Doner shops lose trained cutters, and hand-cut slices vary in thickness and yield. They need an automatic doner kebab cutting machine for the countertop, with a four-burner gas grill. It roasts an upright cone and slices it all day beside working staff, in heat, fat and steam. Slices must stay warm until served, and the trays must come out for washing without tools.

Cones have a 15 x 15 mm square core. The bench offers natural gas at G1/2, cold water at G3/8, a waste hose of 13 mm bore and an earthed 230 V socket. The hood's edge hangs 1,350 mm above the bench.

The maker is a catering-equipment firm with machining, fabrication, finishing and electrical assembly. It can buy castings, mouldings, pressings, extrusions, printed parts, circuit boards and motion components.

| Target | Value |
|---|---|
| Yearly volume | 300 |
| Meat | 80 kg |
| Cone, at most | 450 mm across, 550 mm high |
| Slice thickness | 1 to 8 mm, adjustable |
| One full-height cut | 3 s at most |
| Width, door shut | 1,050 mm at most |
| Depth, at any setting | 1,200 mm at most |
| Height, at any setting | 1,250 mm at most |
| Mass without meat | 150 kg at most |
| Electrical supply | 230 V, 1,400 W |
| Gas heat input | 15 kW at most |
| Slices held at | 65 °C or more |
| Gap where powered parts close on fixed ones | 25 mm at least (ISO 13854) |
| Stop button | cuts all drive power; nothing may drop |
| Trays | removable without tools |
| Production cost | €7,000 at most |

## Design

**What an 80 kg cone asks for**

1. **Loads.** The meat puts 800 N on the spit. I allow 30 N between head and meat. On a 450 mm cone that is 30 × 0.225 = 6.8 N m at the spit. A 550 mm cut in 3 s needs 183 mm/s; I choose 300 mm/s to leave time for starting and stopping.

**Who moves: meat, blade or fire**

2. **The meat only turns.** Moving the spit to the blade would shift 80 kg and change the burner distance at every cut. A sliding head on a fixed column would put rails and grease over the food, in front of the burners. So the whole column slides on rails under the left deck and carries a plain arm. Its 250 mm of travel takes the edge from 267 to 17 mm from the spit's axis.

3. **The electrical cabinet stands behind the column.** That keeps its box inside the base's width, with only the door and its fittings outside, and away from the fat. The column's 15 mm spine rises through a narrow slot in the deck, shut by a strip brush.

**Pushing firmly, but not through the spit**

4. **Feed.** A 0.55 N m closed-loop stepper turns a 5 mm lead ball screw. At 90 % efficiency and its full 2.8 A it would stall at 2π × 0.55 × 0.9 / 0.005 = 620 N; I limit its drive to 1.8 A, or about 400 N. The 1.9 N m motor used on the spit would push over 2,100 N. A servo would add cost for no useful force.

5. **The spit is held at both ends.** Held only at its foot, the 15 mm bar would see, at the feed's rated force, 300 N × 581 mm / 562 mm³ = 310 MPa with the head at the top of a 550 mm cone, beyond the yield of 304 (about 210 MPa). A top arm of 40 mm square tube therefore holds a lift-out pin in the spit's cap. At stall, mid-span stress is then 400 × 683 / 4 / 562 = 122 MPa across the flats.

6. **Arm.** It is a 50 x 25 x 2 mm tube. Stall force on the head, 356 mm from the end of the welded nut plate, gives about 65 MPa there.

**Cutting top to bottom in two seconds**

7. **Stroke.** A 5 mm lead screw would need 3,600 rpm for 300 mm/s. A toothed belt on 24-tooth pulleys moves 120 mm a turn and needs 150 rpm. The 1.27 N m servo with a 5:1 reducer gives 1.27 × 5 × 0.85 / 0.0191 = 283 N. I allow 10 kg for the moving arm, or 98 N. The belt cannot hold that unpowered, so the servo has a power-off brake.

8. **Arm joint.** The drive's 520 N peak, 416 mm out, makes 216 N m. Two 8 mm dowels 82 mm apart take it with 2.6 kN each. The lower sits in an upright slot in the arm's plate, so arms are interchangeable.

**An even slice from an uneven cone**

9. **Head.** A 140 mm blade runs at 3,000 rpm, 22 m/s at the edge, driven directly by a 100 W brushless motor. It is tilted 18°, which puts its lower edge 43 mm nearer the meat than its upper edge, so the face does not rub. The blade is 420 steel at 54 HRC, because 304 cannot be hardened by quenching.

10. **Thickness.** A shoe rides on the meat below the edge. A knurled screw rocks it and sets about 0.5 to 9 mm. A laser beam 61 mm below the edge finds the meat's surface.

**Carrying and turning the cone**

11. **Spit drive.** A tapered roller bearing carries the weight on a folded 3 mm bridge. With 800 N at mid-span of 500 mm, the bridge sees about 10 MPa. A 30:1 worm and a 2:1 belt give at least 20 N m at up to 3 rpm. The spit's tapered point finds a square socket with a countersunk mouth.

**Fire that follows a shrinking cone**

12. **Grill slide.** With fixed burners, the gap to the meat would grow by 200 mm as the cone is cut from 225 to 25 mm radius. The grill instead travels 200 mm, with its plaques 360 to 160 mm from the axis, and keeps a 135 mm gap. A nut turning at 200 rpm on a fixed, self-locking lead screw of 3 mm lead moves it at 10 mm/s. A hand knob tilts it 5° back or 2° forward to suit the cone's taper.

13. **Burners.** Four of 3.25 kW give 13 kW. Their plaques span heights of 310 to 908 mm; a full cone spans 321 to 871 mm. Each tap has a flame-failure thermocouple.

**Fat, slices and water**

14. **Trays.** Two drip-tray halves fall 2° into a lift-out meat tray, which stands in a heated water bath. Without the tray, the bath holds 3 litres at the overflow's level; 600 W warms that by 60 K in 3 × 4.19 × 60 / 0.6 = 1,260 s, or 21 minutes. The fill pipe ends 40 mm above the overflow, so bath water cannot be drawn back into the mains. A third, loose drip tray stands on the deck to the left of the two halves.

**Cables and stopping**

15. **Cables.** An energy chain of 55 mm radius follows the column. Two 5 mm cables rise behind the spine, hang in a loop behind the belt and join the arm's silicone leads at a coupler.

16. **Stop.** The button opens a safety relay and contactor, which cut the drives' power and let the brake close.

**Making 300 a year**

At this volume, tools for drawn pans or cast frames would weigh on the cost. The shapes therefore suit general machines.

- **Skins, trays, cabinet, grill:** 304 sheet, mostly 1 to 3 mm, laser-cut and folded. Bends need corner reliefs; bath and tray seams are welded without breaks.
- **Frame and arms:** sawn 304 hollow section, TIG-welded.
- **Bed, spine, carriages:** 6061 aluminium, a third of steel's density. Rail seats are milled in one set-up, with 0.2 mm of room so each rail is pushed against one side.
- **Spit shaft and blade spindle:** turned 303, which cuts freely.
- **Cable guide and loop clamp:** sintered PA12, since their hollows and grooves need no mould that way.
- **Bought:** motors, reducers, guides, ball screw, bearings, belts, drives, supplies, burners, taps and valves.

**Assembly**

1. Weld the frame and top arm; fit the spit bearings and drive.
2. Fit the bed, rails and feed screw, then the spine and stroke drive. Spine and feed carriage are reamed together and stay a pair.
3. Close the base with the deck, which already carries the bath.
4. Fit the arm with its finished head, then the belt and column shell.
5. Fit and wire the cabinet; add spit, slide and grill.
6. Put in the trays from the front; secure the feet in the bench anchor.

For service, the unscrewed left deck slides out past the open cabinet door to open the feed axis. A screwed plate gives access to the spit reducer's screws.

**Check against the brief**

- **Volume, 300:** the shapes suit general machines, with a turret tool for the vent's louvres; whether the shop has the hours is to be worked out.
- **Meat, 80 kg:** bridge stress met, about 10 MPa against a yield of 210; the whole load path is to be tested.
- **Cone:** met for reach and height. A 450 mm cone overhangs the left drip tray by about 50 mm, and a left half that much wider would not pass between the pedestal and the right post. The third, loose tray therefore catches the fat there, notched round the grill's post. Gaps of up to 4 mm round the post and beside the funnel still let single drops by. The tray holds 0.17 litres and does not drain, so how often it must be emptied is to be tested with a full cone. Reach is 267 mm radius, with 623 mm between plate and cap. A 28 mm heel stays uncut to carry the cone.
- **Slice thickness:** met by geometry, about 0.5 to 9 mm.
- **Cut time:** 630 mm / 300 mm/s = 2.1 s plus starting and stopping; to be tested.
- **Width:** met, 918 mm from stop button to drive box.
- **Depth:** met, about 1,085 mm with the grill fully back and tilted.
- **Height:** met, about 1,135 mm with the head at the top.
- **Mass:** estimated at 133 kg with the bench anchor; to be weighed.
- **Electrical supply:** to be tested. (480 + 240) / 0.9 + 600 = 1,400 W with both supplies at full output and an assumed 90 % efficiency, which leaves no reserve. If it draws more, the bath's heater must pause while the drives peak.
- **Gas:** met, 13 kW.
- **Slices at 65 °C:** missed with a thin cone, where the edge stands up to 73 mm behind the meat tray and slices may land on the drip trays. Nothing there holds them at 65 °C, so they must be led forward into the meat tray at every height of the cut; how is to be worked out and tried on a thin cone. With a full cone, to be tested.
- **25 mm gap:** missed. Column and cabinet stay 30 mm apart face to face, since 25 mm would leave only 22.8 mm at two screw heads; these keep 27.8 mm. The grill's blocks close fully on their posts, its home switch comes within 2 mm of one, its beam as near to the spit's hub, and the shoe comes closer than 25 mm to the meat plate, as the head does to the top arm, the laser's emitter to the grill's right front block and the arm's bracket to the ends of its slot. The grill's shafts need bellows that also cover the switch, and the length to fold them; the blade's guard must cover the rest, down to the beam and hub.
- **Stop button:** missed. The circuit cuts all drive power, but through a single contactor, which welded contacts would defeat; brake holding is to be tested. The gas must be shut by hand. A second, monitored contactor in series and a spring-closed, hand-reset gas valve on the same circuit must be added. The contactor is 45 mm wide, but the lower rail has under 24 mm free, and the upper one 56 mm, which its two supplies need for air. A new layout of the rails is to be worked out, and so is the valve's place at the gas inlet.
- **Trays:** met; all lift or draw out by hand.
- **Cost:** not costed. Folded sheet, a stepper feed and catalogue drives serve it, but parts and hours must be priced before release.
- **Bench and hood:** met for gas (G1/2 inlet), socket (earthed plug) and hood, with 1,350 − 1,135 = 215 mm free. The overflow takes the 13 mm waste hose; how the drain valve joins it is to be worked out. The fill valve's G3/8 thread sits on the bath's own pipe, so a hose from its outer union to the bench's G3/8 water must still be chosen.
- **Heat, fat and steam beside staff:** not shown. The grill's sides are single 1 mm sheet. Their touch temperature, and the heat and damp in the cabinet and at the arm's sensors, must be measured over a full day, and shields or seals added where needed.

Weak spots, all still open:

- At the feed motor's full current, a stall across the spit's corners would give 266 MPa and could bend it locally. The limit of 1.8 A brings this to 266 × 400 / 620 = 172 MPa; the stall force at that current is to be tested. But 304 at 100 °C yields at about 160 MPa, so the limit must come down: 1.5 A would give 143 MPa and still push with 330 N.
- The top holder may give up to 5 mm at rated feed, an estimate to be tested. If the slices show it, the upright needs a stiffer tube.
- The blade's cutting side and its path are unguarded. The laser is no safety device, so guarding needs a risk assessment before sale. An interlocked guard must enclose the whole path of head and arm and stay locked until the blade stands still; its size and the reach to the meat tray are to be worked out.

The model that follows does not yet have the guard, the bellows, the second contactor, the gas valve or the means to lead the slices forward. All of them hold up its release.

design.py (build123d, millimetres) builds the pieces and their assembly, and ends with product, the parts list, where each made piece names the folder of its shop programs. Part 1 of 6:

FILE: design.py
"""Countertop doner cutting robot with a four-burner gas grill.

x runs from the left side of the base to the right, y from its front seam to the rear, z up from the bench.
Skins and plates are drawn on these datums, head pieces on the blade's axis, everything else about its own axis.
"""

import functools
import math

from build123d import *


YEARLY = 300
STEEL, FREE_STEEL, ALU = "stainless steel 304", "stainless steel 303", "aluminium 6061-T6"
BRUSHED, ANODISED, BLACK = "stainless steel", "aluminium", "black plastic"
THIN, SKIN, PLATE, HEAVY = 1, 1.5, 2, 3  # sheet thicknesses
PITCH = {3: 0.5, 4: 0.7, 5: 0.8, 6: 1, 8: 1.25, 10: 1.5}
CLEAR = {3: 3.4, 4: 4.5, 5: 5.5, 6: 6.6, 8: 9}
CLINCH = {4: 5.4, 5: 6.4}  # holes of self-clinching nuts
CLINCH_STEEL = "hardened stainless steel A286"  # clinch nuts, studs and standoffs for 304 sheet
RIVET = {4: 6, 5: 7}  # holes of blind rivet nuts
SINK = {4: (8, 4.5), 5: (10, 5.5), 6: (11, 6.5), 8: (15, 8.5)}  # counterbores: across, deep
X, Y, Z = Vector(1, 0, 0), Vector(0, 1, 0), Vector(0, 0, 1)

# Base
WIDTH, DEPTH, DECK = 780, 720, 170
FRAME_LOW, FRAME_TOP, FRAME_TUBE, FRAME_FRONT = 42, 72, 30, 4
FRAME_REAR = DEPTH - PLATE
FOOT_XS, FOOT_YS, FOOT_PAD = (150, 733), (FRAME_FRONT + FRAME_TUBE / 2, FRAME_REAR - FRAME_TUBE / 2), 14
LEFT_SKIRT_YS, RIGHT_SKIRT_YS, SKIRT_SCREW_Z, CORNER_SCREW = (16, 181, 612, 706), (16, 181, 541, 706), 62, (706, 122)
LEFT_RELIEF, RIGHT_RELIEF = (365, 600), (190, 590)  # of the skirts' lower edges
REAR_SCREW_XS = (60, 300, 480, 690)
NOSE_END, NOSE_Y, NOSE_KNEE, NOSE_LOW = 766, -68, 67, 40
NOSE_SCREW_XS, NOSE_SCREW_Y = (215, 370, 520, 730), 11
FASCIA_W, WINDOW_W, WINDOW_H, WINDOW_UP = 167, 100, 62, 22
DECK_SLOT, DECK_WALL = (165.5, 65, 530), 190  # left edge and ends of the slot, which stay a finger gap from what runs in it; left wall of the main deck
PAN_X, PAN_Y, PAN_FLOOR = (322, 754), (38, 341), 86
VALVE_YS, VALVE_Z, DRAIN_X = (72, 310), 33, 720
OVERFLOW_Y, WATER_LEVEL, FILL_MOUTH = 190, 110, 150
MEAT_TRAY_X, MEAT_TRAY_FLOOR, MEAT_TRAY_BACK, MEAT_TRAY_RAKE, STRAINER_Z = (325, 705), 100, 150, 30, 125
TRAY_X, TRAY_BACK, TRAY_RIM, TRAY_FLARE, TRAY_FALL = (332, 752), 670, 20, 60, 2
DUCT_PLATE, GASKET_T = (215, 444, 392, 480), 1

# Spit
SPIT_X, SPIT_Y, SPIT_BAR = 496, 430, 15
SPIT_LOW, SPIT_TOP, MEAT_PLATE_Z, MEAT_PLATE_D = 260, 962, 318, 165
POINT_TIP, POINT_ANGLE = 7, 15
HUB_D, HUB_LOW, HUB_TOP, PEDESTAL = 140, 208, 268, 100
BRIDGE_X, BRIDGE_Y, BRIDGE_TOP = (196, 770), (373, 499), 160
SPIT_WORM, SPIT_TEETH, SPIT_CENTRES, SPIT_BELT_Z = 30, (24, 48), 133.6, 78  # a belt of 450
ARM_X, POST_Y, BOOM_Z, TOP_TUBE, BRACE_ANGLE = 228, 698, 1048, 40, 45
KNEE_Z = BOOM_Z - (POST_Y - SPIT_Y) * math.tan(math.radians(BRACE_ANGLE))
HOLDER, HOLDER_Z, BOOM_PLATE = 30, (1026, 1076), 6
GUSSET_X, GUSSET_TOE, GUSSET_TOP, WELD_LAND = ARM_X + TOP_TUBE / 2, 630, 160, 5
MIDDLE_TUBE_W = 80
MIDDLE_TUBE_X = GUSSET_X - MIDDLE_TUBE_W / 2  # its right wall lies in line with the upright's

# Feed
FEED_TRAVEL, FEED_LEAD = 250, 5
BED, SEAT_DEEP, SEAT_PLAY = (4, 186, 40, 596, FRAME_TOP, 84), 2, 0.2  # each rail is pushed against the same side of a milled seat
FEED_RAIL_XS, FEED_RAIL_Y, FEED_RAIL_LENGTH, FEED_BLOCK_YS = (32, 144), 90, 410, (379, 461)
FEED_SCREW_X, FEED_SCREW_Z, FIXED_Y, FLOAT_Y, NUT_Y = 88, 107, 537.5, 70, 420
SLEDGE_Y, SLEDGE_Z = (347, 493), (112, 142)
SHELF, CHAIN_X, CHAIN_RADIUS, CHAIN_BEND_Y, CHAIN_END_YS = (3.5, 137, 57, 554, 144), 16, 55, 290, (300, 420)

# Column and stroke
COLUMN_W, COLUMN_Y, COLUMN_BACK, COLUMN_LOW, COLUMN_TOP = 185, 345, 505, 178, 1100
SLOT_X, SLOT_W, SLOT_Z = 80, 30, (294, 1033)
COVER_EDGE, COVER_FIRST, COVER_PITCH = 9, 193, 110.5
STROKE_DOWN, STROKE_UP = 605, 25  # the head stops clear of the meat plate, and leaves a heel of 28 that carries the cone
SPINE_T, SPINE_W, FLOOR_T = 15, 130, 12
SPINE_X, SPINE_Y, SHELL_TOP = COLUMN_W - SKIN - SPINE_T, COLUMN_Y + SKIN, COLUMN_TOP - HEAVY
STROKE_RAIL_YS, STROKE_RAIL_Z, STROKE_RAIL_LENGTH, STROKE_BLOCK_ZS = (388, 452), 290, 760, (926, 994)
PULLEY_Y, DRIVE_Z, IDLER_Z, STROKE_TEETH, STROKE_WORM, REDUCER_X = 384, 225, 1067.5, 24, 5, 35
BELT_PITCH, BELT_W, BELT_T = 5, 25, 1.7

# Arm and head
ARM_ENDS, ARM_Y, ARM_Z = (63, 770), (310, 335), (940, 990)
BRACKET_W, BRACKET_Z, NUT_PLATE_T = 26, (905, 1005), 6
ARM_DOWEL_D, DOWEL_SLOT = 8, (8.6, 8.04)  # long and wide
HEAD_Y, HEAD_Z, HEAD_TILT = 367, 1013, 18
COVER_SIDE, COVER_LENGTH = 95, 165
HEAD_R, HEAD_T, HEAD_FLAT, HEAD_CHIN, PIVOT = 80, 12, 78, 40, 6
BLADE_D, BLADE_T, BLADE_AT, BLADE_BEVEL = 140, 1.5, 24, 15
SHOE_AT, SHOE_HALF, SHOE_RIDGE, SHOE_LIP, ADJUSTER_UP = 17, 84, 79, 7, 82
SENSOR_BOX = (189, 226, ARM_Y[0], 481, 847, ARM_Z[0])
BEAM_Y, BEAM_Z = 407, 893
EMITTER_X, EMITTER_Y, EMITTER_Z = (743, 770), (304, 435), (907, 961)

# Grill and its slide
GRILL_HALF, GRILL_Y, GRILL_Z = 225, (625, 860), (277, 940)
GRILL_CHEEK, RECESS_HALF, BURNER_Y = 60, 95, 705
BURNER_ZS = [369 + 160 * k for k in range(4)]
TAP_ZS, TAP_Y, MANIFOLD_X, MANIFOLD_Z = (368, 471, 632, 795), 803, 664, (258, 830)
WING_SWING, WING_GAP = 25, 7
GRILL_IN, GRILL_OUT, GRILL_LEAD = 110, 90, 3
SHAFT_D, SHAFT_Z, SHAFTS = 16, 247, ((308, 387, 687), (791, 368, 768))  # x and both ends, left and right
POST_W, POST_T, POST_TOP, BLOCK_W, BLOCK_H, SHORT_BLOCK = 16, 12, 255, 30, 44, 32
TILT_Y, TILT_Z, TILT_BACK, TILT_FORWARD, TILT_LEVER, TILT_SCREW_X = 622, 267, 5, 2, 90, 820
CRADLE_TUBE, CRADLE_X, CRADLE_ARM_XS, CRADLE_BOLT_Y = 20, (340, 745), (360, 690), 740
BOX = (806, 866, 500, 670, 106, 259)
LEVER_X = (813, 823)
ROD_X, ROD_Z, ROD_BRACKET_Y = 840, 126, 216

# Cabinet
CABINET = (0, 188, COLUMN_BACK + 30, 765, DECK, 855)  # a finger gap behind the column's screw heads
DOOR_X, DOOR_LOW, DOOR_INSET, DOOR_LAND, DOOR_SEAL_T = -20, 150, 4, 11, 3
FAN_AT, SWITCH_AT, STOP_AT, LOCK_AT = (662, 245), (625, 410), (567, 410), (567, 210)
VENT_W, VENT_H, VENT_DEEP, LOUVRE, LOUVRE_PITCH = 150, 170, 15, (56, 10, 5), (70, 22)
BACKPLATE_X, BACKPLATE_Y, BACKPLATE_Z = 177, (539, 745), (262, 845)
DIN_ZS, DRIVER_Z, BOARD_AT, BOARD = (765, 335), 612, (640, 470), (160, 100, 1.6)


# ---------------------------------------------------------------- features

CUT, UP_FROM = Mode.SUBTRACT, (Align.CENTER, Align.CENTER, Align.MIN)
THREADS = []


def grid(us, vs):
    return [(u, v) for u in us for v in vs]


def around(count, radius, first=0, centre=(0, 0)):
    turns = [math.radians(first + 360 * k / count) for k in range(count)]
    return [(centre[0] + radius * math.cos(t), centre[1] + radius * math.sin(t)) for t in turns]


def square(side, centre=(0, 0), high=None):
    high = high or side
    return grid((centre[0] - side / 2, centre[0] + side / 2), (centre[1] - high / 2, centre[1] + high / 2))


def on_x(x, spots):
    return [Vector(x, y, z) for y, z in spots]


def on_y(y, spots):
    return [Vector(x, y, z) for x, z in spots]


def on_z(z, spots):
    return [Vector(x, y, z) for x, y in spots]


def stand(at, up=Z, right=None):
    """A place whose z axis points along up."""
    up = Vector(up)
    return Plane(Vector(at), x_dir=right or (Y if abs(up.X) > 0.9 else X), z_dir=up).location


def side_view(x):
    """Sketch plane with y and z as its axes."""
    return Plane((x, 0, 0), x_dir=Y, z_dir=X)


def front_view(y):
    """Sketch plane with x and z as its axes; it faces the front."""
    return Plane((0, y, 0), x_dir=X, z_dir=-Y)


def top_view(z):
    return Plane((0, 0, z), x_dir=X, z_dir=Z)


def outline(points):
    """A face through corners (u, v), or (u, v, radius) where the corner is rounded."""
    corners, turns = [Vector(p[0], p[1]) for p in points], []
    for k, p in enumerate(points):
        here = corners[k]
        if len(p) < 3 or not p[2]:
            turns.append([here])
            continue
        back, on = (corners[k - 1] - here).normalized(), (corners[(k + 1) % len(points)] - here).normalized()
        half = math.radians(back.get_angle(on)) / 2
        run = p[2] / math.tan(half)
        turns.append([here + back * run, here + (back + on).normalized() * (p[2] / math.sin(half) - p[2]), here + on * run])
    edges = []
    for turn, following in zip(turns, turns[1:] + turns[:1]):
        if len(turn) == 3:
            edges.append(Edge.make_three_point_arc(*turn))
        if (following[0] - turn[-1]).length > 1e-6:
            edges.append(Edge.make_line(turn[-1], following[0]))
    return Face(Wire(edges))


def rectangle(u0, u1, v0, v1, radius=0):
    return [(u0, v0, radius), (u1, v0, radius), (u1, v1, radius), (u0, v1, radius)]


def prism(plane, points, amount, mode=Mode.ADD):
    extrude(plane * outline(points), amount, dir=plane.z_dir, mode=mode)


def slab(x0, x1, y0, y1, z0, z1, mode=Mode.ADD):
    with Locations(((x0 + x1) / 2, (y0 + y1) / 2, (z0 + z1) / 2)):
        Box(abs(x1 - x0), abs(y1 - y0), abs(z1 - z0), mode=mode)


def rods(points, way, d, length, mode=Mode.ADD):
    with Locations(*[stand(p, way) for p in points]):
        Cylinder(d / 2, length, align=UP_FROM, mode=mode)


def rod(at, way, d, length, mode=Mode.ADD):
    rods([at], way, d, length, mode)


def disc(d, z0, z1, mode=Mode.ADD):
    rod((0, 0, z0), Z, d, z1 - z0, mode)


def hexagon(at, way, flats, length, mode=Mode.ADD):
    prism(Plane(stand(at, way)), around(6, flats / math.sqrt(3)), length, mode)


def turned(profile):
    """Revolves corners (radius, z) about the z axis."""
    revolve(Plane.XZ * outline(profile), Axis.Z)


def ring(bore, d, z0, z1):
    turned(rectangle(bore / 2, d / 2, z0, z1))


def drilled(points, way, d, depth, blind=False):
    rods(points, way, d, depth, CUT)
    if blind:
        with Locations(*[stand(Vector(p) + way * depth, way) for p in points]):
            Cone(d / 2, 0, d / 2 / math.tan(math.radians(59)), align=UP_FROM, mode=CUT)


def thread(at, way, d, length, male, pitch=None):
    start = Vector(at)
    THREADS.append({"male": male, "d": d, "pitch": pitch or PITCH[d], "from": list(start), "to": list(start + way * length)})


def tapped(points, way, d, depth, blind=False, pitch=None):
    """Tapped holes; a blind one is drilled three pitches deeper."""
    drilled(points, way, d, depth)
    if blind:
        drilled(points, way, round(d - PITCH[d], 1), depth + 3 * PITCH[d], True)
    for p in points:
        thread(p, way, d, depth, False, pitch)


def stud(at, way, d, length, pitch=None):
    rod(at, way, d, length)
    thread(at, way, d, length, True, pitch)


def counterbored(points, way, size, depth):
    drilled(points, way, CLEAR[size], depth)
    drilled(points, way, *SINK[size])


def slotted(plane, spots, length, width, depth):
    slots = [rectangle(u - length / 2, u + length / 2, v - width / 2, v + width / 2, min(length, width) / 2) for u, v in spots]
    extrude([plane * outline(slot) for slot in slots], depth, dir=plane.z_dir, mode=CUT)


def bend_radius(t):
    return t if t < HEAVY else t + 1


def flap(plane, a, b, angle, t, shape):
    """Folds a flap from the edge a-b of a sheet that lies on plane, to the left of that edge; a positive angle folds up.

    shape: its length, or its corners with the edge from (0, 0) to (length of the edge, 0). Gives the flap's own plane.
    """
    start, end = plane.from_local_coords(b), plane.from_local_coords(a)
    root, width = Plane(start, x_dir=end - start, z_dir=plane.z_dir), (end - start).length
    lift = t + bend_radius(t) if angle > 0 else -bend_radius(t)
    hinge = Axis(start + root.z_dir * lift, root.x_dir if angle > 0 else -root.x_dir)
    revolve(Face(Wire.make_polygon([start, end, end + root.z_dir * t, start + root.z_dir * t])), hinge, abs(angle))
    leaf = Plane(hinge.position + (start - hinge.position).rotate(Axis((0, 0, 0), hinge.direction), abs(angle)), x_dir=root.x_dir,
                 z_dir=root.z_dir.rotate(Axis((0, 0, 0), hinge.direction), abs(angle)))
    prism(leaf, shape if isinstance(shape, list) else rectangle(0, width, 0, shape), t)
    return leaf


def folded(points, t):
    """Section of a folded sheet: points run along one face, and the metal lies to their left."""
    corners = [Vector(*p) for p in points]
    ways = [(b - a).normalized() for a, b in zip(corners, corners[1:])]
    near, far = [], []
    for k, corner in enumerate(corners):
        before, after = ways[max(k - 1, 0)], ways[min(k, len(ways) - 1)]
        other = corner + Z.cross(before + after) * (t / (1 + before.dot(after)))
        turn, r = before.cross(after).Z, bend_radius(t)
        radii = (0, 0) if abs(turn) < 1e-9 else (r + t, r) if turn > 0 else (r, r + t)
        near.append((corner.X, corner.Y, radii[0]))
        far.append((other.X, other.Y, radii[1]))
    return near + far[::-1]


def open_box(plane, u0, u1, v0, v1, t, sides):
    """A folded box on plane with these outside sizes; sides gives the height of the walls at v0, u1, v1 and u0 (0: none)."""
    back = [2 * t if high else 0 for high in sides]
    corners = [(u0 + back[3], v0 + back[0]), (u1 - back[1], v0 + back[0]), (u1 - back[1], v1 - back[2]), (u0 + back[3], v1 - back[2])]
    prism(plane, corners, t)
    walls = []
    for k, high in enumerate(sides):
        a, b = Vector(*corners[k]), Vector(*corners[(k + 1) % 4])
        along = (b - a).normalized()
        first, last = (0.5 if sides[k - 1] else 0), (0.5 if sides[(k + 1) % 4] else 0)  # corner relief
        a, b = a + along * first, b - along * last
        width, ear = (b - a).length, t + 0.3  # beyond the bend each wall reaches on to its neighbour
        left, right = (ear if last else 0), (ear if first else 0)
        shape = [(0, 0), (width, 0), (width + right, 2 * t), (width + right, high - 2 * t), (-left, high - 2 * t), (-left, 2 * t)]
        walls.append(flap(plane, (a.X, a.Y), (b.X, b.Y), 90, t, shape) if high else None)
    return walls


def box_tube(w, h, wall, z0, z1):
    """Hollow section along z."""
    prism(top_view(z0), rectangle(-w / 2, w / 2, -h / 2, h / 2, 2 * wall), z1 - z0)
    prism(top_view(z0), rectangle(wall - w / 2, w / 2 - wall, wall - h / 2, h / 2 - wall, wall), z1 - z0, CUT)


def saw_cut(z, way, mitre=0, bevel=0):
    """Takes off what lies beyond a slanted cut through the axis at z."""
    normal = Vector(-math.tan(math.radians(mitre)), -math.tan(math.radians(bevel)), 1) * way
    with Locations(Plane((0, 0, z), z_dir=normal)):
        Box(200, 200, 100, align=UP_FROM, mode=CUT)


# ---------------------------------------------------------------- parts list

PIECES, PLACES = {}, {}


def enter(name, entry, places):
    """Puts a piece on the parts list; places gives its copies for each body."""
    PIECES[name] = entry
    PLACES[name] = [(body, at) for body, spots in places.items() for at in (spots if isinstance(spots, list) else [spots])]


def listed(entry, places):
    def register(build):
        name = build.__name__.removeprefix("make_").replace("_", " ").capitalize()

        @functools.cache
        def make():
            THREADS.clear()
            part = build()
            make.threads = list(THREADS)
            if THREADS:
                PIECES[name]["threads"] = make.threads
            return part

        make.title = name
        enter(name, entry if "bought" in entry else {"folder": build.__name__.removeprefix("make_"), **entry}, places)
        return make

    return register


def made(material=STEEL, finish=None, **places):
    return listed({"material": material, "finish": finish or (ANODISED if "aluminium" in material else BRUSHED)}, places)


def bought(what, finish=BRUSHED, grams=None, material=None, **places):
    extras = {key: value for key, value in (("grams", grams), ("material", material)) if value}
    return listed({"bought": what, "finish": finish, **extras}, places)


def placed(make):
    return [at * make() for _, at in PLACES[make.title]]


HERE = Location()
HEADS = {"ISO4762": {3: (5.5, 3, 2.5), 4: (7, 4, 3), 5: (8.5, 5, 4), 6: (10, 6, 5), 8: (13, 8, 6)},
         "ISO7380": {3: (5.7, 1.65, 2), 4: (7.6, 2.2, 2.5), 5: (9.5, 2.75, 3), 6: (10.5, 3.3, 4)}}


@functools.cache
def make_screw(standard):
    """A standard screw; the shank points to -z."""
    kind, size = standard.split()
    d, length = (float(v) for v in size.lstrip("M").split("x"))
    shank = [(0, -length), (0.38 * d, -length), (d / 2, 0.12 * d - length)]
    with BuildPart() as screw:
        if kind == "ISO4026":
            turned([*shank, (d / 2, 0), (0, 0)])
            hexagon((0, 0, 0), -Z, d / 2, 0.4 * d, CUT)
        elif kind == "TAPPING":
            turned([(0, -length), (0.35, -length), (d / 2, 2.8 - length), (d / 2, 0), (3.3, 0), (3.3, 2.9, 1.2), (0, 2.9)])
            slab(-1.6, 1.6, -0.4, 0.4, 1.4, 3, CUT)
            slab(-0.4, 0.4, -1.6, 1.6, 1.4, 3, CUT)
        else:
            head, high, key = HEADS[kind][d]
            crown = [(head / 2, high - 0.1 * d), (head / 2 - 0.1 * d, high)] if kind == "ISO4762" else [(head / 2, 0.15 * high), (0.4 * head, 0.68 * high, 0.35 * head), (0.62 * key, high)]
            turned([*shank, (d / 2, 0), (head / 2, 0), *crown, (0, high)])
            hexagon((0, 0, high), -Z, key, 0.55 * high, CUT)
    return screw.part


def screws(name, standard, body, *patterns, frame=HERE):
    """Lists screws; each pattern is the points where their heads bear, and the way their shanks point."""
    spots = [frame * stand(p, -Vector(way)) for points, way in patterns for p in points]
    enter(name, {"bought": standard, "finish": BRUSHED, "material": STEEL}, {body: spots})


RIVET_NUT, RIVET_LENGTH = "stainless flush blind rivet nut", 10
HEXAGONS = {"ISO4032 M3": (5.5, 2.4, 0), "ISO4032 M4": (7, 3.2, 0), "ISO7040 M6": (10, 5.2, 1.8), "ISO7040 M8": (13, 6.8, 2.4)}  # flats, height, collar
SEATS = []


@functools.cache
def make_nut(standard):
    """A standard nut; it sits on z = 0."""
    kind, size = standard.rsplit(" M", 1)
    d = int(size)
    with BuildPart() as nut:
        if kind == "CLINCH":
            disc(CLINCH[d], -0.9, 0)
            disc({4: 7.9, 5: 8.7}[d], 0, 2)
        elif kind == RIVET_NUT:
            disc(RIVET[d], -RIVET_LENGTH, 0)
        else:
            flats, high, collar = HEXAGONS[standard]
            hexagon((0, 0, 0), Z, flats, high)
            disc(0.94 * flats, 0, high + collar)
        disc(d, -RIVET_LENGTH, RIVET_LENGTH, CUT)
    return nut.part


def nuts(name, standard, body, *patterns, frame=HERE):
    """Lists nuts; each pattern is the points where they sit, the side they come from, and the copy that they are set in, if any."""
    entry, spots, riveted = {"bought": standard, "finish": BRUSHED, "material": STEEL}, [], standard.startswith(RIVET_NUT)
    if standard.startswith("CLINCH"):
        entry["material"] = CLINCH_STEEL
    if riveted:
        d = int(standard[-1])
        entry.update(grams=0.3 * d, threads=[{"male": False, "d": d, "pitch": PITCH[d], "from": [0, 0, 0], "to": [0, 0, -RIVET_LENGTH]}])
    for points, way, *host in patterns:
        for p in points:
            spots.append(frame * stand(p, way))
            SEATS.extend([f"{name}-{len(spots)}", copy, "crimp" if riveted else "press"] for copy in host)
    enter(name, entry, {body: spots})


def fitted(name):
    standard = PIECES[name]["bought"]
    make = make_screw if "x" in standard.split()[-1] else make_nut
    return [at * make(standard) for _, at in PLACES[name]]


# ---------------------------------------------------------------- catalogue shapes

def linear_rail(width, high, length, hole, sink):
    """Profile rail along x, standing on z = 0, with holes 60 apart."""
    w, waist = width / 2, 0.36 * width
    half = [(w, 0), (w, 0.3 * high), (waist, 0.42 * high), (waist, 0.6 * high), (w, 0.72 * high), (w, high)]
    prism(side_view(0), half + [(-u, v) for u, v in half[::-1]], length)
    spots = on_z(high, [(x, 0) for x in range(20, length, 60)])
    drilled(spots, -Z, hole, high)
    drilled(spots, -Z, *sink)


def linear_block(rail_w, rail_h, width, high, length, holes, size):
    """Its ball block, about the middle of the rail's foot."""
    w, waist, low = rail_w / 2 + 0.02, 0.36 * rail_w + 0.02, 4.5
    slab(-0.33 * length, 0.33 * length, -width / 2, width / 2, low, high)
    slab(-length / 2, length / 2, 0.5 - width / 2, width / 2 - 0.5, low, high - 0.5)
    half = [(w, 0), (w, 0.3 * rail_h + 0.02), (waist, 0.42 * rail_h + 0.02), (waist, 0.6 * rail_h - 0.02), (w, 0.72 * rail_h - 0.02), (w, rail_h + 0.02)]
    prism(side_view(-length / 2), half + [(-u, v) for u, v in half[::-1]], length, CUT)
    tapped(on_z(high, square(holes[0], high=holes[1])), -Z, size, size + 2)


def motor_case(side, length, holes, pilot, shaft):
    """Square motor; its face is z = 0 and its shaft points to +z."""
    h, notch = side / 2, holes / 2 - 5
    prism(top_view(-5), rectangle(-h, h, -h, h, 4), 5)
    quarter = [(h, notch), (notch, notch, 3), (notch, h)]
    corners = [p for sx, sy, way in ((1, 1, 1), (-1, 1, -1), (-1, -1, 1), (1, -1, -1)) for p in [(q[0] * sx, q[1] * sy, *q[2:]) for q in quarter[::way]]]
    prism(top_view(-length), corners, length - 5)
    disc(pilot, 0, 1.6)
    drilled(on_z(0, square(holes)), -Z, 5, 5)
    disc(0.55 * side + 0.6, 11.5 - length, -9.5, CUT)
    disc(shaft + 0.04, 4 - length, 1.6, CUT)


def motor_rotor(side, length, shaft, out):
    disc(0.55 * side, 12 - length, -10)
    disc(shaft, 4.1 - length, out)
    slab(shaft / 2 - 1, shaft, -shaft, shaft, 4, out, CUT)  # driving flat


def worm_case(half, centres, wide, flange, flange_at, holes, pilot, shaft):
    """Worm reducer; the output lies along z, the worm along x, the motor's flange toward -x."""
    wheel = 0.72 * centres
    prism(top_view(-wide / 2), rectangle(-half, half, -half, 1.9 * centres, 6), wide)
    rod((-half, centres, 0), -X, 36, flange_at - half)
    prism(side_view(-flange_at), rectangle(centres - flange / 2, centres + flange / 2, -flange / 2, flange / 2, 4), 8)
    disc(2 * wheel + 2, -9, 9, CUT)
    disc(shaft + 0.04, -wide / 2, wide / 2, CUT)
    rod((half - 6, centres, 0), -X, 2 * (centres - wheel) - 0.96, half - 6 + flange_at, CUT)
    rod((half - 22.02, centres, 0), X, 21.04, 6.04, CUT)
    rod((-flange_at, centres, 0), X, pilot + 0.05, 2, CUT)
    rod((-flange_at, centres, 0), X, 21, flange_at - half + 8, CUT)
    tapped(on_x(-flange_at, square(holes, (centres, 0))), X, 4, 8)


def worm_input(half, centres, flange_at, motor_shaft):
    rod((half - 6.1, centres, 0), -X, 0.56 * centres - 1, half - 9 + flange_at)
    rod((3 - flange_at, centres, 0), X, 20, flange_at - half + 4)
    rod((half - 22, centres, 0), X, 21, 6)  # thrust bearing
    rod((-flange_at, centres, 0), X, motor_shaft, 26, CUT)
    slab(5 - flange_at, 27 - flange_at, centres + motor_shaft / 2 - 1, centres + motor_shaft / 2 + 0.5, -4, 4)


KEYS = {11: (4, 1.5), 14: (5, 2), 20: (6, 2.5)}  # DIN 6885 by shaft: wide, and proud of it


def worm_output(centres, shaft, z0, z1, keyed):
    wide, proud = KEYS[shaft]
    disc(1.44 * centres, -8.9, 8.9)
    disc(shaft, z0, z1)
    prism(side_view(0), rectangle(-wide / 2, wide / 2, *keyed, wide / 2), shaft / 2 + proud)


def pulley_radius(teeth):
    """Over the tips of a 5 mm pitch pulley."""
    return round(teeth * BELT_PITCH / 2 / math.pi - 0.57, 1)


def toothed_pulley(teeth, wide, bore):
    r = pulley_radius(teeth)
    disc(2 * r, -wide / 2, wide / 2)
    drilled(on_z(-wide / 2, around(teeth, r - 0.6)), Z, 3, wide)
    disc(2 * r + 7, wide / 2, wide / 2 + 1.5)
    disc(2 * r + 7, -wide / 2 - 1.5, -wide / 2)
    disc(bore, -wide / 2 - 1.5, wide / 2 + 1.5, CUT)
    if bore in KEYS:
        key, proud = KEYS[bore]
        slab(0, bore / 2 + proud + 0.3, -key / 2, key / 2, -wide, wide, CUT)


def belt_loop(teeth, centres, wide):
    """The back of a toothed belt, from a pulley at the origin to one along x."""
    for lift, mode in ((BELT_T, Mode.ADD), (0, CUT)):
        r0, r1 = (pulley_radius(n) + lift for n in teeth)
        sine = (r0 - r1) / centres
        cosine = math.sqrt(1 - sine * sine)
        a, b = Vector(r0 * sine, r0 * cosine), Vector(centres + r1 * sine, r1 * cosine)
        a2, b2 = Vector(a.X, -a.Y), Vector(b.X, -b.Y)
        loop = Wire([Edge.make_line(a, b), Edge.make_three_point_arc(b, (centres + r1, 0), b2), Edge.make_line(b2, a2), Edge.make_three_point_arc(a2, (-r0, 0), a)])
        extrude(top_view(-wide / 2) * Face(loop), wide, dir=Z, mode=mode)


def clamp_coupling(d, length, bores):
    disc(d, 0, length)
    disc(bores[0], 0, length / 2, CUT)
    disc(bores[1], length / 2, length, CUT)
    drilled(on_y(-d / 2, [(0.34 * d, 4), (0.34 * d, length - 4)]), Y, 4, 0.4 * d)


def star(d, z0, z1):
    """Grip of a star knob."""
    turned([(0, z0), (d / 2, z0, 3), (d / 2, z1, 3), (0, z1)])
    drilled(on_z(z0, around(7, 0.62 * d)), Z, 0.38 * d, z1 - z0)


def dowel(d, length):
    with BuildPart() as pin:
        turned([(0, 0), (0.4 * d, 0), (d / 2, 0.1 * d), (d / 2, length - 0.1 * d), (0.4 * d, length), (0, length)])
    return pin.part


def flanged_bush(bore, d, length):
    """Plain bearing; its flange lies on z = 0."""
    turned([(bore / 2, -length), (d / 2 - 0.3, -length), (d / 2 + 0.03, 1 - length), (d / 2 + 0.03, 0), (d / 2 + 2, 0), (d / 2 + 2, 1), (bore / 2, 1)])


# ---------------------------------------------------------------- frame, feet and top arm

FRAME_MID = (FRAME_LOW + FRAME_TOP) / 2
CROSS_X = (PLATE + FRAME_TUBE, WIDTH - PLATE - FRAME_TUBE)
BED_SCREW_XS, BED_SCREW_YS = (14, 176), (60, 230, 400, 570)
FEET = [(x, y) for y in FOOT_YS for x in FOOT_XS]
CLAW_SCREWS = [(-16, 42), (16, 42)]
CLAW_HOLES = [(x + u, y + v) for x, y in FEET for u, v in CLAW_SCREWS]
SPACER_Z, CABINET_SCREW_ZS = (270, 760), (300, 730)
ANCHOR, ANCHOR_T = (120, 767, -16, 790), 4
LEFT_TUBE_X, RIGHT_TUBE_X = PLATE + FRAME_TUBE / 2, WIDTH - PLATE - FRAME_TUBE / 2
GUARD_XS, GUARD_YS, SADDLE_EAR = (209, RIGHT_TUBE_X), (395, 477), 17
SADDLE_HOLES = [(RIGHT_TUBE_X, y + side * SADDLE_EAR) for y in VALVE_YS for side in (-1, 1)]
UNDER_RIGHT_TUBE = SADDLE_HOLES + grid(GUARD_XS[1:], GUARD_YS)
LEFT_SKIRT_HOLES, RIGHT_SKIRT_HOLES, REAR_HOLES = grid(LEFT_SKIRT_YS, [SKIRT_SCREW_Z]), grid(RIGHT_SKIRT_YS, [SKIRT_SCREW_Z]), grid(REAR_SCREW_XS, [FRAME_MID])


def side_tube(side, holes):
    """z is the machine's y, y is up; side gives the face that the skirt lies on."""
    box_tube(FRAME_TUBE, FRAME_TUBE, PLATE, FRAME_FRONT, FRAME_REAR)
    drilled(on_x(side * FRAME_TUBE / 2, [(z - FRAME_MID, y) for y, z in holes]), X * -side, RIVET[4], PLATE)


@made(base=stand((LEFT_TUBE_X, 0, FRAME_MID), Y, -X))
def make_left_tube():
    with BuildPart() as tube:
        side_tube(1, LEFT_SKIRT_HOLES)
        drilled(on_y(FRAME_TUBE / 2, [(LEFT_TUBE_X - BED_SCREW_XS[0], y) for y in BED_SCREW_YS]), -Y, RIVET[5], PLATE)
    return tube.part


@made(base=stand((RIGHT_TUBE_X, 0, FRAME_MID), Y, -X))
def make_right_tube():
    with BuildPart() as tube:
        side_tube(-1, RIGHT_SKIRT_HOLES)
        drilled(on_y(-FRAME_TUBE / 2, [(0, y) for _, y in UNDER_RIGHT_TUBE]), Y, RIVET[4], PLATE)
    return tube.part


@made(base=[stand((0, y, FRAME_MID), X, Y) for y in FOOT_YS])
def make_cross_tube():
    with BuildPart() as tube:
        box_tube(FRAME_TUBE, FRAME_TUBE, PLATE, *CROSS_X)
        drilled(on_y(-FRAME_TUBE / 2, [(0, x) for x in FOOT_XS]), Y, 13, PLATE)
        drilled(on_x(FRAME_TUBE / 2, [(0, x) for x in REAR_SCREW_XS]), -X, RIVET[4], PLATE)
    return tube.part


@made(base=stand((MIDDLE_TUBE_X, 0, FRAME_MID), Y, -X))
def make_middle_tube():
    with BuildPart() as tube:
        box_tube(MIDDLE_TUBE_W, FRAME_TUBE, PLATE, FRAME_FRONT + FRAME_TUBE, FRAME_REAR - FRAME_TUBE)
        drilled(on_y(FRAME_TUBE / 2, [(MIDDLE_TUBE_X - BED_SCREW_XS[1], y) for y in BED_SCREW_YS]), -Y, RIVET[5], PLATE)
        drilled(on_y(-FRAME_TUBE / 2, [(MIDDLE_TUBE_X - GUARD_XS[0], y) for y in GUARD_YS]), Y, RIVET[4], PLATE)
    return tube.part


@bought("blind rivet nut M10, stainless", grams=14, base=[Pos(x, y, FRAME_LOW) for x, y in FEET])
def make_foot_nut():
    with BuildPart() as nut:
        turned([(0, -1.5), (8.5, -1.5), (8.5, 0), (6.5, 0), (6.5, 20), (0, 20)])
        tapped([(0, 0, -1.5)], Z, 10, 21.5)
    return nut.part


nuts("Frame nut", RIVET_NUT + " M5", "base", (on_z(FRAME_TOP, grid(BED_SCREW_XS[:1], BED_SCREW_YS)), Z, "Left tube-1"), (on_z(FRAME_TOP, grid(BED_SCREW_XS[1:], BED_SCREW_YS)), Z, "Middle tube-1"),
     (on_x(CABINET[1], [(POST_Y, z) for z in CABINET_SCREW_ZS]), -X, "Cabinet spacer-1"))
nuts("Tube nut", RIVET_NUT + " M4", "base", (on_x(PLATE, LEFT_SKIRT_HOLES), -X, "Left tube-1"), (on_x(WIDTH - PLATE, RIGHT_SKIRT_HOLES), X, "Right tube-1"), (on_y(FRAME_REAR, REAR_HOLES), Y, "Cross tube-2"),
     (on_z(FRAME_LOW, UNDER_RIGHT_TUBE), -Z, "Right tube-1"), (on_z(FRAME_LOW, grid(GUARD_XS[:1], GUARD_YS)), -Z, "Middle tube-1"))


@bought("levelling foot M10 x 45, stainless, 40 swivel pad", grams=130, base=[Pos(x, y, ANCHOR_T) for x, y in FEET])
def make_foot():
    with BuildPart() as foot:
        turned([(0, 0), (20, 0), (20, FOOT_PAD, 3), (0, FOOT_PAD)])
        hexagon((0, 0, FOOT_PAD + 3), Z, 14, 6)
        stud((0, 0, FOOT_PAD), Z, 10, 45)
    return foot.part


@made(base=HERE)
def make_anchor_plate():
    with BuildPart() as plate:
        prism(top_view(0), rectangle(*ANCHOR, 3), ANCHOR_T)
        prism(top_view(0), rectangle(192, 691, 160, 680, 20), ANCHOR_T, CUT)
        drilled(on_z(ANCHOR_T, grid(FOOT_XS, (150, 600))), -Z, CLEAR[8], ANCHOR_T)  # for the bolts of the bench
        tapped(on_z(ANCHOR_T, CLAW_HOLES), -Z, 4, ANCHOR_T)
    return plate.part


def hold_down(high):
    prism(side_view(-30), folded([(-18, high), (23, high), (23, 0), (52, 0)], PLATE), 60)
    drilled(on_z(PLATE, CLAW_SCREWS), -Z, CLEAR[4], PLATE)


@made(base=[Pos(x, y, ANCHOR_T) for x, y in FEET[:2]])
def make_anchor_claw():
    """A front foot slides in under its fork."""
    high = FOOT_PAD + 1
    with BuildPart() as claw:
        hold_down(high)
        prism(top_view(high), [(-8.5, -18), (8.5, -18), (8.5, 8.5, 8.5), (-8.5, 8.5, 8.5)], PLATE, CUT)
    return claw.part


@made(base=[Pos(x, y, ANCHOR_T) for x, y in FEET[2:]])
def make_anchor_strap():
    """Rings a rear foot and is screwed down behind the base, so that the front feet can't leave their forks."""
    with BuildPart() as strap:
        hold_down(FOOT_PAD)
        disc(17, FOOT_PAD, FOOT_PAD + PLATE, CUT)
    return strap.part


screws("Claw screw", "ISO7380 M4x6", "base", (on_z(ANCHOR_T + PLATE, CLAW_HOLES), -Z))

BRACE_WAY = Vector(0, -math.cos(math.radians(BRACE_ANGLE)), math.sin(math.radians(BRACE_ANGLE)))
BRACE_LENGTH, KNEE_CUT = (POST_Y - SPIT_Y) / -BRACE_WAY.Y, (90 - BRACE_ANGLE) / 2
BOOM_LENGTH = SPIT_X - HOLDER / 2 - BOOM_PLATE - ARM_X


@made(base=Pos(ARM_X, POST_Y, FRAME_TOP))
def make_upright():
    with BuildPart() as tube:
        box_tube(TOP_TUBE, TOP_TUBE, PLATE, 0, KNEE_Z - FRAME_TOP + TOP_TUBE)
        saw_cut(KNEE_Z - FRAME_TOP, 1, bevel=KNEE_CUT)
    return tube.part


@made(base=HERE)
def make_upright_gusset():
    """Laps the upright and the middle tube, welded all round, and leads the feed's push on the spit past the cross tube."""
    front, rear = POST_Y - TOP_TUBE / 2, POST_Y + TOP_TUBE / 2 - 2 * WELD_LAND
    heel, step, low = FRAME_REAR - FRAME_TUBE - WELD_LAND, FRAME_TOP + WELD_LAND, FRAME_LOW + 2 * WELD_LAND
    with BuildPart() as gusset:
        prism(side_view(GUSSET_X), [(GUSSET_TOE, low, 3), (heel, low, 3), (heel, step, 5), (rear, step, 3), (rear, GUSSET_TOP, 3), (front, GUSSET_TOP, 3), (GUSSET_TOE, step, 10)], HEAVY)
    return gusset.part


@made(base=stand((ARM_X, POST_Y, KNEE_Z), BRACE_WAY))
def make_brace():
    with BuildPart() as tube:
        box_tube(TOP_TUBE, TOP_TUBE, PLATE, -TOP_TUBE, BRACE_LENGTH + TOP_TUBE)
        saw_cut(0, -1, bevel=-KNEE_CUT)
        saw_cut(BRACE_LENGTH, 1, mitre=-45)
    return tube.part


@made(base=stand((ARM_X, SPIT_Y, BOOM_Z), X, -BRACE_WAY))
def make_boom():
    with BuildPart() as tube:
        box_tube(TOP_TUBE, TOP_TUBE, PLATE, -TOP_TUBE, BOOM_LENGTH)
        saw_cut(0, -1, mitre=45)
    return tube.part


@made(base=stand((ARM_X + BOOM_LENGTH, SPIT_Y, BOOM_Z), X, -BRACE_WAY))
def make_boom_plate():
    with BuildPart() as plate:
        prism(top_view(0), rectangle(-22, 22, -22, 22, 6), BOOM_PLATE)
    return plate.part


@made(base=Pos(SPIT_X, SPIT_Y, 0))
def make_top_holder():
    with BuildPart() as holder:
        slab(-HOLDER / 2, HOLDER / 2, -HOLDER / 2, HOLDER / 2, *HOLDER_Z)
        disc(12, *HOLDER_Z, CUT)
    return holder.part


@made(base=Pos((CABINET[1] + ARM_X - TOP_TUBE / 2) / 2, POST_Y, 0))
def make_cabinet_spacer():
    """Keeps an air gap between the cabinet and the upright."""
    wide = ARM_X - TOP_TUBE / 2 - CABINET[1]
    with BuildPart() as tube:
        box_tube(wide, TOP_TUBE, PLATE, *SPACER_Z)
        drilled(on_x(-wide / 2, [(0, z) for z in CABINET_SCREW_ZS]), X, RIVET[5], PLATE)
    return tube.part


SPIT = Pos(SPIT_X, SPIT_Y, 0)
WORM_X, WORM_Z = SPIT_X - SPIT_CENTRES, BRIDGE_TOP - HEAVY - 29
SPIT_REDUCER, SPIT_MOTOR = Pos(WORM_X, SPIT_Y, WORM_Z), stand((WORM_X - 60, SPIT_Y + 30, WORM_Z), X)
NEMA23, NEMA23_PILOT = 47.14, 38.1  # NEMA 23 face
HOUSING_PILOT, HOUSING_SCREWS, REDUCER_SCREWS = 55, around(4, 37, 45), square(46)
HOUSING_Z, LOWER_BEARING_Z, UPPER_BEARING_Z, HUB_LID_Z = (140, 250), 146, 226, HUB_TOP - 5
HUB_SCREWS, BRIDGE_WAY = around(3, 21.5, 90), (221, 110)


@made(base=HERE)
def make_spit_bridge():
    """Carries the spit and is the duct of its belt."""
    (y0, y1), (x0, x1) = BRIDGE_Y, BRIDGE_X
    with BuildPart() as bridge:
        prism(side_view(x0), folded([(y1, FRAME_TOP), (y1, BRIDGE_TOP), (y0, BRIDGE_TOP), (y0, FRAME_TOP)], HEAVY), x1 - x0)
        drilled([(SPIT_X, SPIT_Y, BRIDGE_TOP)], -Z, HOUSING_PILOT + 0.4, HEAVY)
        drilled(on_z(BRIDGE_TOP, [(SPIT_X + u, SPIT_Y + v) for u, v in HOUSING_SCREWS]), -Z, CLEAR[6], HEAVY)
        slotted(top_view(BRIDGE_TOP - HEAVY), [(WORM_X + u, SPIT_Y + v) for u, v in REDUCER_SCREWS], 14, CLEAR[6], HEAVY)  # to tension the belt
        drilled(on_y(y0, [BRIDGE_WAY]), Y, 30, y1 - y0)
    return bridge.part


@made(base=HERE)
def make_belt_guard():
    """Closes the bridge from below."""
    (x0, x1), y0, y1, face = BRIDGE_X, BRIDGE_Y[0] + 2 * THIN, BRIDGE_Y[1] - 2 * THIN, top_view(FRAME_LOW - THIN)
    left, right, high = MIDDLE_TUBE_X + MIDDLE_TUBE_W / 2 + 2, CROSS_X[1] - 2, FRAME_TUBE - 2 * THIN
    with BuildPart() as guard:
        prism(face, rectangle(x0, x1, y0, y1, 3), THIN)
        flap(face, (left, y0), (right, y0), 90, THIN, high)
        flap(face, (right, y1), (left, y1), 90, THIN, high)
        drilled(on_z(FRAME_LOW, grid(GUARD_XS, GUARD_YS)), -Z, CLEAR[5], THIN)
    return guard.part


screws("Guard screw", "ISO7380 M4x8", "base", (on_z(FRAME_LOW - THIN, grid(GUARD_XS, GUARD_YS)), Z))
STEADY_SEAT, STEADY_GROOVE, SEAL_SEAT = LOWER_BEARING_Z + 12.3, (LOWER_BEARING_Z - 2, LOWER_BEARING_Z - 0.15), HOUSING_Z[1] - 7


@made(ALU, base=SPIT)
def make_spit_housing():
    """The upper bearing carries the meat; the lower one, with 0.3 of end float, keeps the shaft from lifting."""
    low, top = HOUSING_Z
    with BuildPart() as housing:
        turned([(21.5, low), (HOUSING_PILOT / 2 - 1, low), (HOUSING_PILOT / 2, low + 1), (HOUSING_PILOT / 2, BRIDGE_TOP), (44, BRIDGE_TOP), (44, BRIDGE_TOP + 8), (29, BRIDGE_TOP + 8), (29, top - 0.5), (28.5, top),
                (25.5, top), (25, top - 1), (25, SEAL_SEAT), (23.9, SEAL_SEAT), (23.485, SEAL_SEAT - 1), (23.485, UPPER_BEARING_Z), (19, UPPER_BEARING_Z), (19, STEADY_SEAT), (21, STEADY_SEAT), (21, low + 1)])
        disc(44.5, *STEADY_GROOVE, CUT)
        drilled(on_z(BRIDGE_TOP + 8, HOUSING_SCREWS), -Z, CLEAR[6], 8)
    return housing.part


screws("Spit housing screw", "ISO4762 M6x20", "base", (on_z(BRIDGE_TOP + 8, HOUSING_SCREWS), -Z), frame=SPIT)
nuts("Spit housing nut", "ISO7040 M6", "base", (on_z(BRIDGE_TOP - HEAVY, HOUSING_SCREWS), -Z), frame=SPIT)


@bought("BEARING 6004", base=SPIT * Pos(0, 0, LOWER_BEARING_Z))
def make_steady_bearing_outer():
    with BuildPart() as outer:
        ring(27.1, 42, 0, 12)
    return outer.part


@bought("BEARING 6004", spit=SPIT * Pos(0, 0, LOWER_BEARING_Z))
def make_steady_bearing_inner():
    with BuildPart() as inner:
        ring(20, 27, 0, 12)
    return inner.part


@bought("retaining clip DIN 472, 42 x 1.75", "blackened steel", 5, "spring steel", base=SPIT * Pos(0, 0, STEADY_GROOVE[0]))
def make_steady_circlip():
    with BuildPart() as clip:
        ring(36.3, 44.5, 0, 1.75)
        slab(-4, 4, 0, 23, 0, 1.75, CUT)
    return clip.part


PIECES["Steady circlip"]["flexible"] = True


@bought("tapered roller bearing 32005, 25 x 47 x 15", grams=45, base=SPIT * Pos(0, 0, UPPER_BEARING_Z))
def make_thrust_bearing_cup():
    with BuildPart() as cup:
        turned([(18.5, 0), (23.5, 0), (23.5, 11.5), (21.8, 11.5)])
    return cup.part


@bought("tapered roller bearing 32005, 25 x 47 x 15", grams=70, spit=SPIT * Pos(0, 0, UPPER_BEARING_Z))
def make_thrust_bearing_cone():
    with BuildPart() as cone:
        turned([(12.5, 0), (18.48, 0), (21.78, 11.5), (18, 15), (12.5, 15)])
    return cone.part


@bought("shaft seal 30 x 50 x 7, FKM", "brown rubber", 16, "rubber FKM", base=SPIT * Pos(0, 0, SEAL_SEAT))
def make_spit_seal():
    with BuildPart() as seal:
        turned([(15, 1), (16.5, 1), (17.5, 5), (23, 5), (23, 0), (25, 0), (25, 7), (16, 7), (15, 3)])
    return seal.part


PULLEY_LOW, PULLEY_TOP, SPIT_KEY = SPIT_BELT_Z - 15, SPIT_BELT_Z + 15, 22
SHAFT_END, SHAFT_TOP, SHAFT_NECK, BOSS_LOW = PULLEY_LOW + 1, 290, 28, HUB_LID_Z - 10
SOCKET, SOCKET_PILOT, SOCKET_MOUTH, SQUARE_LOW = SPIT_BAR + 0.2, 15.5, 23, SPIT_LOW + 7
MOUTH_LOW = SHAFT_TOP - (SOCKET_MOUTH - SOCKET_PILOT) / 2 / math.tan(math.radians(30))


@made(FREE_STEEL, spit=SPIT)
def make_spit_shaft():
    """The countersunk mouth catches the spit's point up to 6 aside; the point stands on the socket's floor."""
    seat, cone_top = LOWER_BEARING_Z + 12, UPPER_BEARING_Z + 15
    with BuildPart() as shaft:
        turned([(0, SHAFT_END), (9.2, SHAFT_END), (9.99, SHAFT_END + 0.8), (9.99, LOWER_BEARING_Z - 1), (10.005, LOWER_BEARING_Z - 0.5), (10.005, seat), (12, seat), (12, UPPER_BEARING_Z - 2), (12.51, UPPER_BEARING_Z), (12.51, cone_top),
                (15, cone_top), (15, BOSS_LOW - 1.5), (14.6, BOSS_LOW), (SHAFT_NECK / 2 + 0.02, BOSS_LOW), (SHAFT_NECK / 2 + 0.02, HUB_LID_Z - 1), (SHAFT_NECK / 2 - 0.1, HUB_LID_Z),
                (SHAFT_NECK / 2 - 0.1, MOUTH_LOW), (12.5, SHAFT_TOP), (SOCKET_MOUTH / 2, SHAFT_TOP), (SOCKET_PILOT / 2, MOUTH_LOW), (SOCKET_PILOT / 2, SPIT_LOW), (0, SPIT_LOW)])
        prism(top_view(SQUARE_LOW), rectangle(-SOCKET / 2, SOCKET / 2, -SOCKET / 2, SOCKET / 2), SHAFT_TOP - SQUARE_LOW, CUT)
        tapped([(0, 0, SHAFT_END)], Z, 6, 14, True)
        slotted(side_view(6.5), [(0, SPIT_BELT_Z)], 6, SPIT_KEY, 4)  # seat of a DIN 6885 key
    return shaft.part


@made(FREE_STEEL, spit=SPIT)
def make_hub_boss():
    """Pressed onto the shaft once the seal is in."""
    r = SHAFT_NECK / 2
    with BuildPart() as boss:
        turned([(r + 0.3, BOSS_LOW), (26, BOSS_LOW), (26, HUB_LID_Z), (r, HUB_LID_Z), (r, BOSS_LOW + 0.5)])
        tapped(on_z(HUB_LID_Z, HUB_SCREWS), -Z, 4, HUB_LID_Z - BOSS_LOW)
    return boss.part


@bought("parallel key DIN 6885 A 6 x 6 x 22", grams=6, spit=SPIT)
def make_spit_key():
    with BuildPart() as key:
        prism(side_view(6.5), rectangle(-3, 3, SPIT_BELT_Z - SPIT_KEY / 2, SPIT_BELT_Z + SPIT_KEY / 2, 3), 6)
    return key.part


@made(FREE_STEEL, spit=SPIT)
def make_spit_spacer():
    with BuildPart() as spacer:
        ring(20.4, 25, PULLEY_TOP, LOWER_BEARING_Z)
    return spacer.part


@bought("timing pulley HTD 5M, 48 teeth, 25 wide, bore 20 with keyway", ANODISED, 330, spit=SPIT * Pos(0, 0, SPIT_BELT_Z))
def make_spit_pulley():
    with BuildPart() as pulley:
        toothed_pulley(SPIT_TEETH[1], BELT_W + 2, 20)
    return pulley.part

@bought("shaft end washer 6.6 x 28 x 3", grams=13, spit=SPIT * Pos(0, 0, PULLEY_LOW - 3), cradle=stand((LEVER_X[1], TILT_Y, TILT_Z), X))
def make_wide_washer():
    with BuildPart() as washer:
        ring(6.6, 28, 0, 3)
    return washer.part


screws("Spit end screw", "ISO4762 M6x16", "spit", ([(0, 0, PULLEY_LOW - 3)], Z), frame=SPIT)
SPIT_WORM_UNIT, STEPPER = "worm reducer NMRV030, 30:1, 20 Nm, NEMA 23 input, keyed output shaft 14", "stepper motor NEMA 23, 57 x 76, 1.9 Nm, 2.8 A, 48 V"


@bought(SPIT_WORM_UNIT, "#3b6ea5 paint", 850, base=SPIT_REDUCER)
def make_spit_reducer():
    with BuildPart() as case:
        worm_case(40, 30, 58, 57, 60, NEMA23, NEMA23_PILOT, 14)
        tapped(on_z(29, REDUCER_SCREWS), -Z, 6, 11)
    return case.part


@bought(SPIT_WORM_UNIT, "steel", 110, spit_rotor=SPIT_REDUCER)
def make_spit_worm():
    with BuildPart() as worm:
        worm_input(40, 30, 60, 8)
    return worm.part


@bought(SPIT_WORM_UNIT, "bronze", 300, spit_pinion=SPIT_REDUCER)
def make_spit_worm_wheel():
    with BuildPart() as wheel:
        worm_output(30, 14, PULLEY_LOW - WORM_Z, 28, (PULLEY_LOW + 2 - WORM_Z, PULLEY_TOP - 2 - WORM_Z))
    return wheel.part


@bought("timing pulley HTD 5M, 24 teeth, 25 wide, bore 14 with keyway", ANODISED, 75, spit_pinion=Pos(WORM_X, SPIT_Y, SPIT_BELT_Z))
def make_spit_pinion():
    with BuildPart() as pulley:
        toothed_pulley(SPIT_TEETH[0], BELT_W + 2, 14)
        tapped([(19, 0, 0)], -X, 5, 10)
    return pulley.part


screws("Pinion set screw", "ISO4026 M5x6", "spit_pinion", ([(WORM_X + 15, SPIT_Y, SPIT_BELT_Z)], -X))


@bought("timing belt HTD 450-5M-25, polyurethane with steel cords", "black rubber", 48, "TPU", base=Pos(WORM_X, SPIT_Y, SPIT_BELT_Z))
def make_spit_belt():
    with BuildPart() as belt:
        belt_loop(SPIT_TEETH, SPIT_CENTRES, BELT_W)
    return belt.part


@bought(STEPPER, "black paint", 780, base=SPIT_MOTOR)
def make_stepper():
    with BuildPart() as case:
        motor_case(57, 76, NEMA23, NEMA23_PILOT, 8)
        slab(28.5, 33, -18, -10, -75, -63)  # socket
    return case.part


@bought(STEPPER, "steel", 300, spit_rotor=SPIT_MOTOR)
def make_stepper_rotor():
    with BuildPart() as rotor:
        motor_rotor(57, 76, 8, 21)
    return rotor.part


screws("Spit motor screw", "ISO4762 M4x12", "base", (on_z(-5, square(NEMA23)), Z), frame=SPIT_MOTOR)
screws("Spit reducer screw", "ISO4762 M6x12", "base", (on_z(29 + HEAVY, REDUCER_SCREWS), -Z), frame=SPIT_REDUCER)


@made(spit=SPIT)
def make_hub_skirt():
    with BuildPart() as skirt:
        ring(HUB_D - 2 * PLATE, HUB_D, HUB_LOW, HUB_TOP)
    return skirt.part


@made(spit=SPIT * Pos(0, 0, HUB_LID_Z))
def make_hub_lid():
    with BuildPart() as lid:
        ring(SHAFT_NECK + 0.2, HUB_D - 2 * PLATE - 0.1, 0, PLATE)
        drilled(on_z(PLATE, HUB_SCREWS), -Z, CLEAR[4], PLATE)
    return lid.part


screws("Hub screw", "ISO7380 M4x10", "spit", (on_z(HUB_LID_Z + PLATE, HUB_SCREWS), -Z), frame=SPIT)


@made(spit=SPIT)
def make_spit():
    """Fits the 15 x 15 core of a cone. Its four-sided point centres and turns it into the socket; lifted out, it has 17 to spare under the holder."""
    h, tip = SPIT_BAR / 2, POINT_TIP / 2
    root = SPIT_LOW + (h - tip) / math.tan(math.radians(POINT_ANGLE))
    profile = [(-tip, SPIT_LOW), (tip, SPIT_LOW), (h, root), (h, SPIT_TOP), (-h, SPIT_TOP), (-h, root)]
    with BuildPart() as bar:
        prism(side_view(-h), profile, SPIT_BAR)
        prism(front_view(h), profile, SPIT_BAR, Mode.INTERSECT)
    return bar.part


@made(spit=SPIT * Pos(0, 0, MEAT_PLATE_Z - 20))
def make_spit_collar():
    with BuildPart() as collar:
        turned([(SOCKET_PILOT / 2, 0), (20, 0), (21, 1), (21, 20), (SOCKET_PILOT / 2, 20)])
        prism(top_view(0), rectangle(-SOCKET / 2, SOCKET / 2, -SOCKET / 2, SOCKET / 2), 20, CUT)
    return collar.part


@made(spit=SPIT * Pos(0, 0, MEAT_PLATE_Z))
def make_meat_plate():
    with BuildPart() as plate:
        disc(MEAT_PLATE_D, 0, HEAVY)
        prism(top_view(0), rectangle(-SOCKET / 2, SOCKET / 2, -SOCKET / 2, SOCKET / 2), HEAVY, CUT)
    return plate.part


CAP_LOW, CAP_TOP, PLUNGER_ZS = SPIT_TOP - 18, SPIT_TOP + 16, (SPIT_TOP - 13, SPIT_TOP - 5)
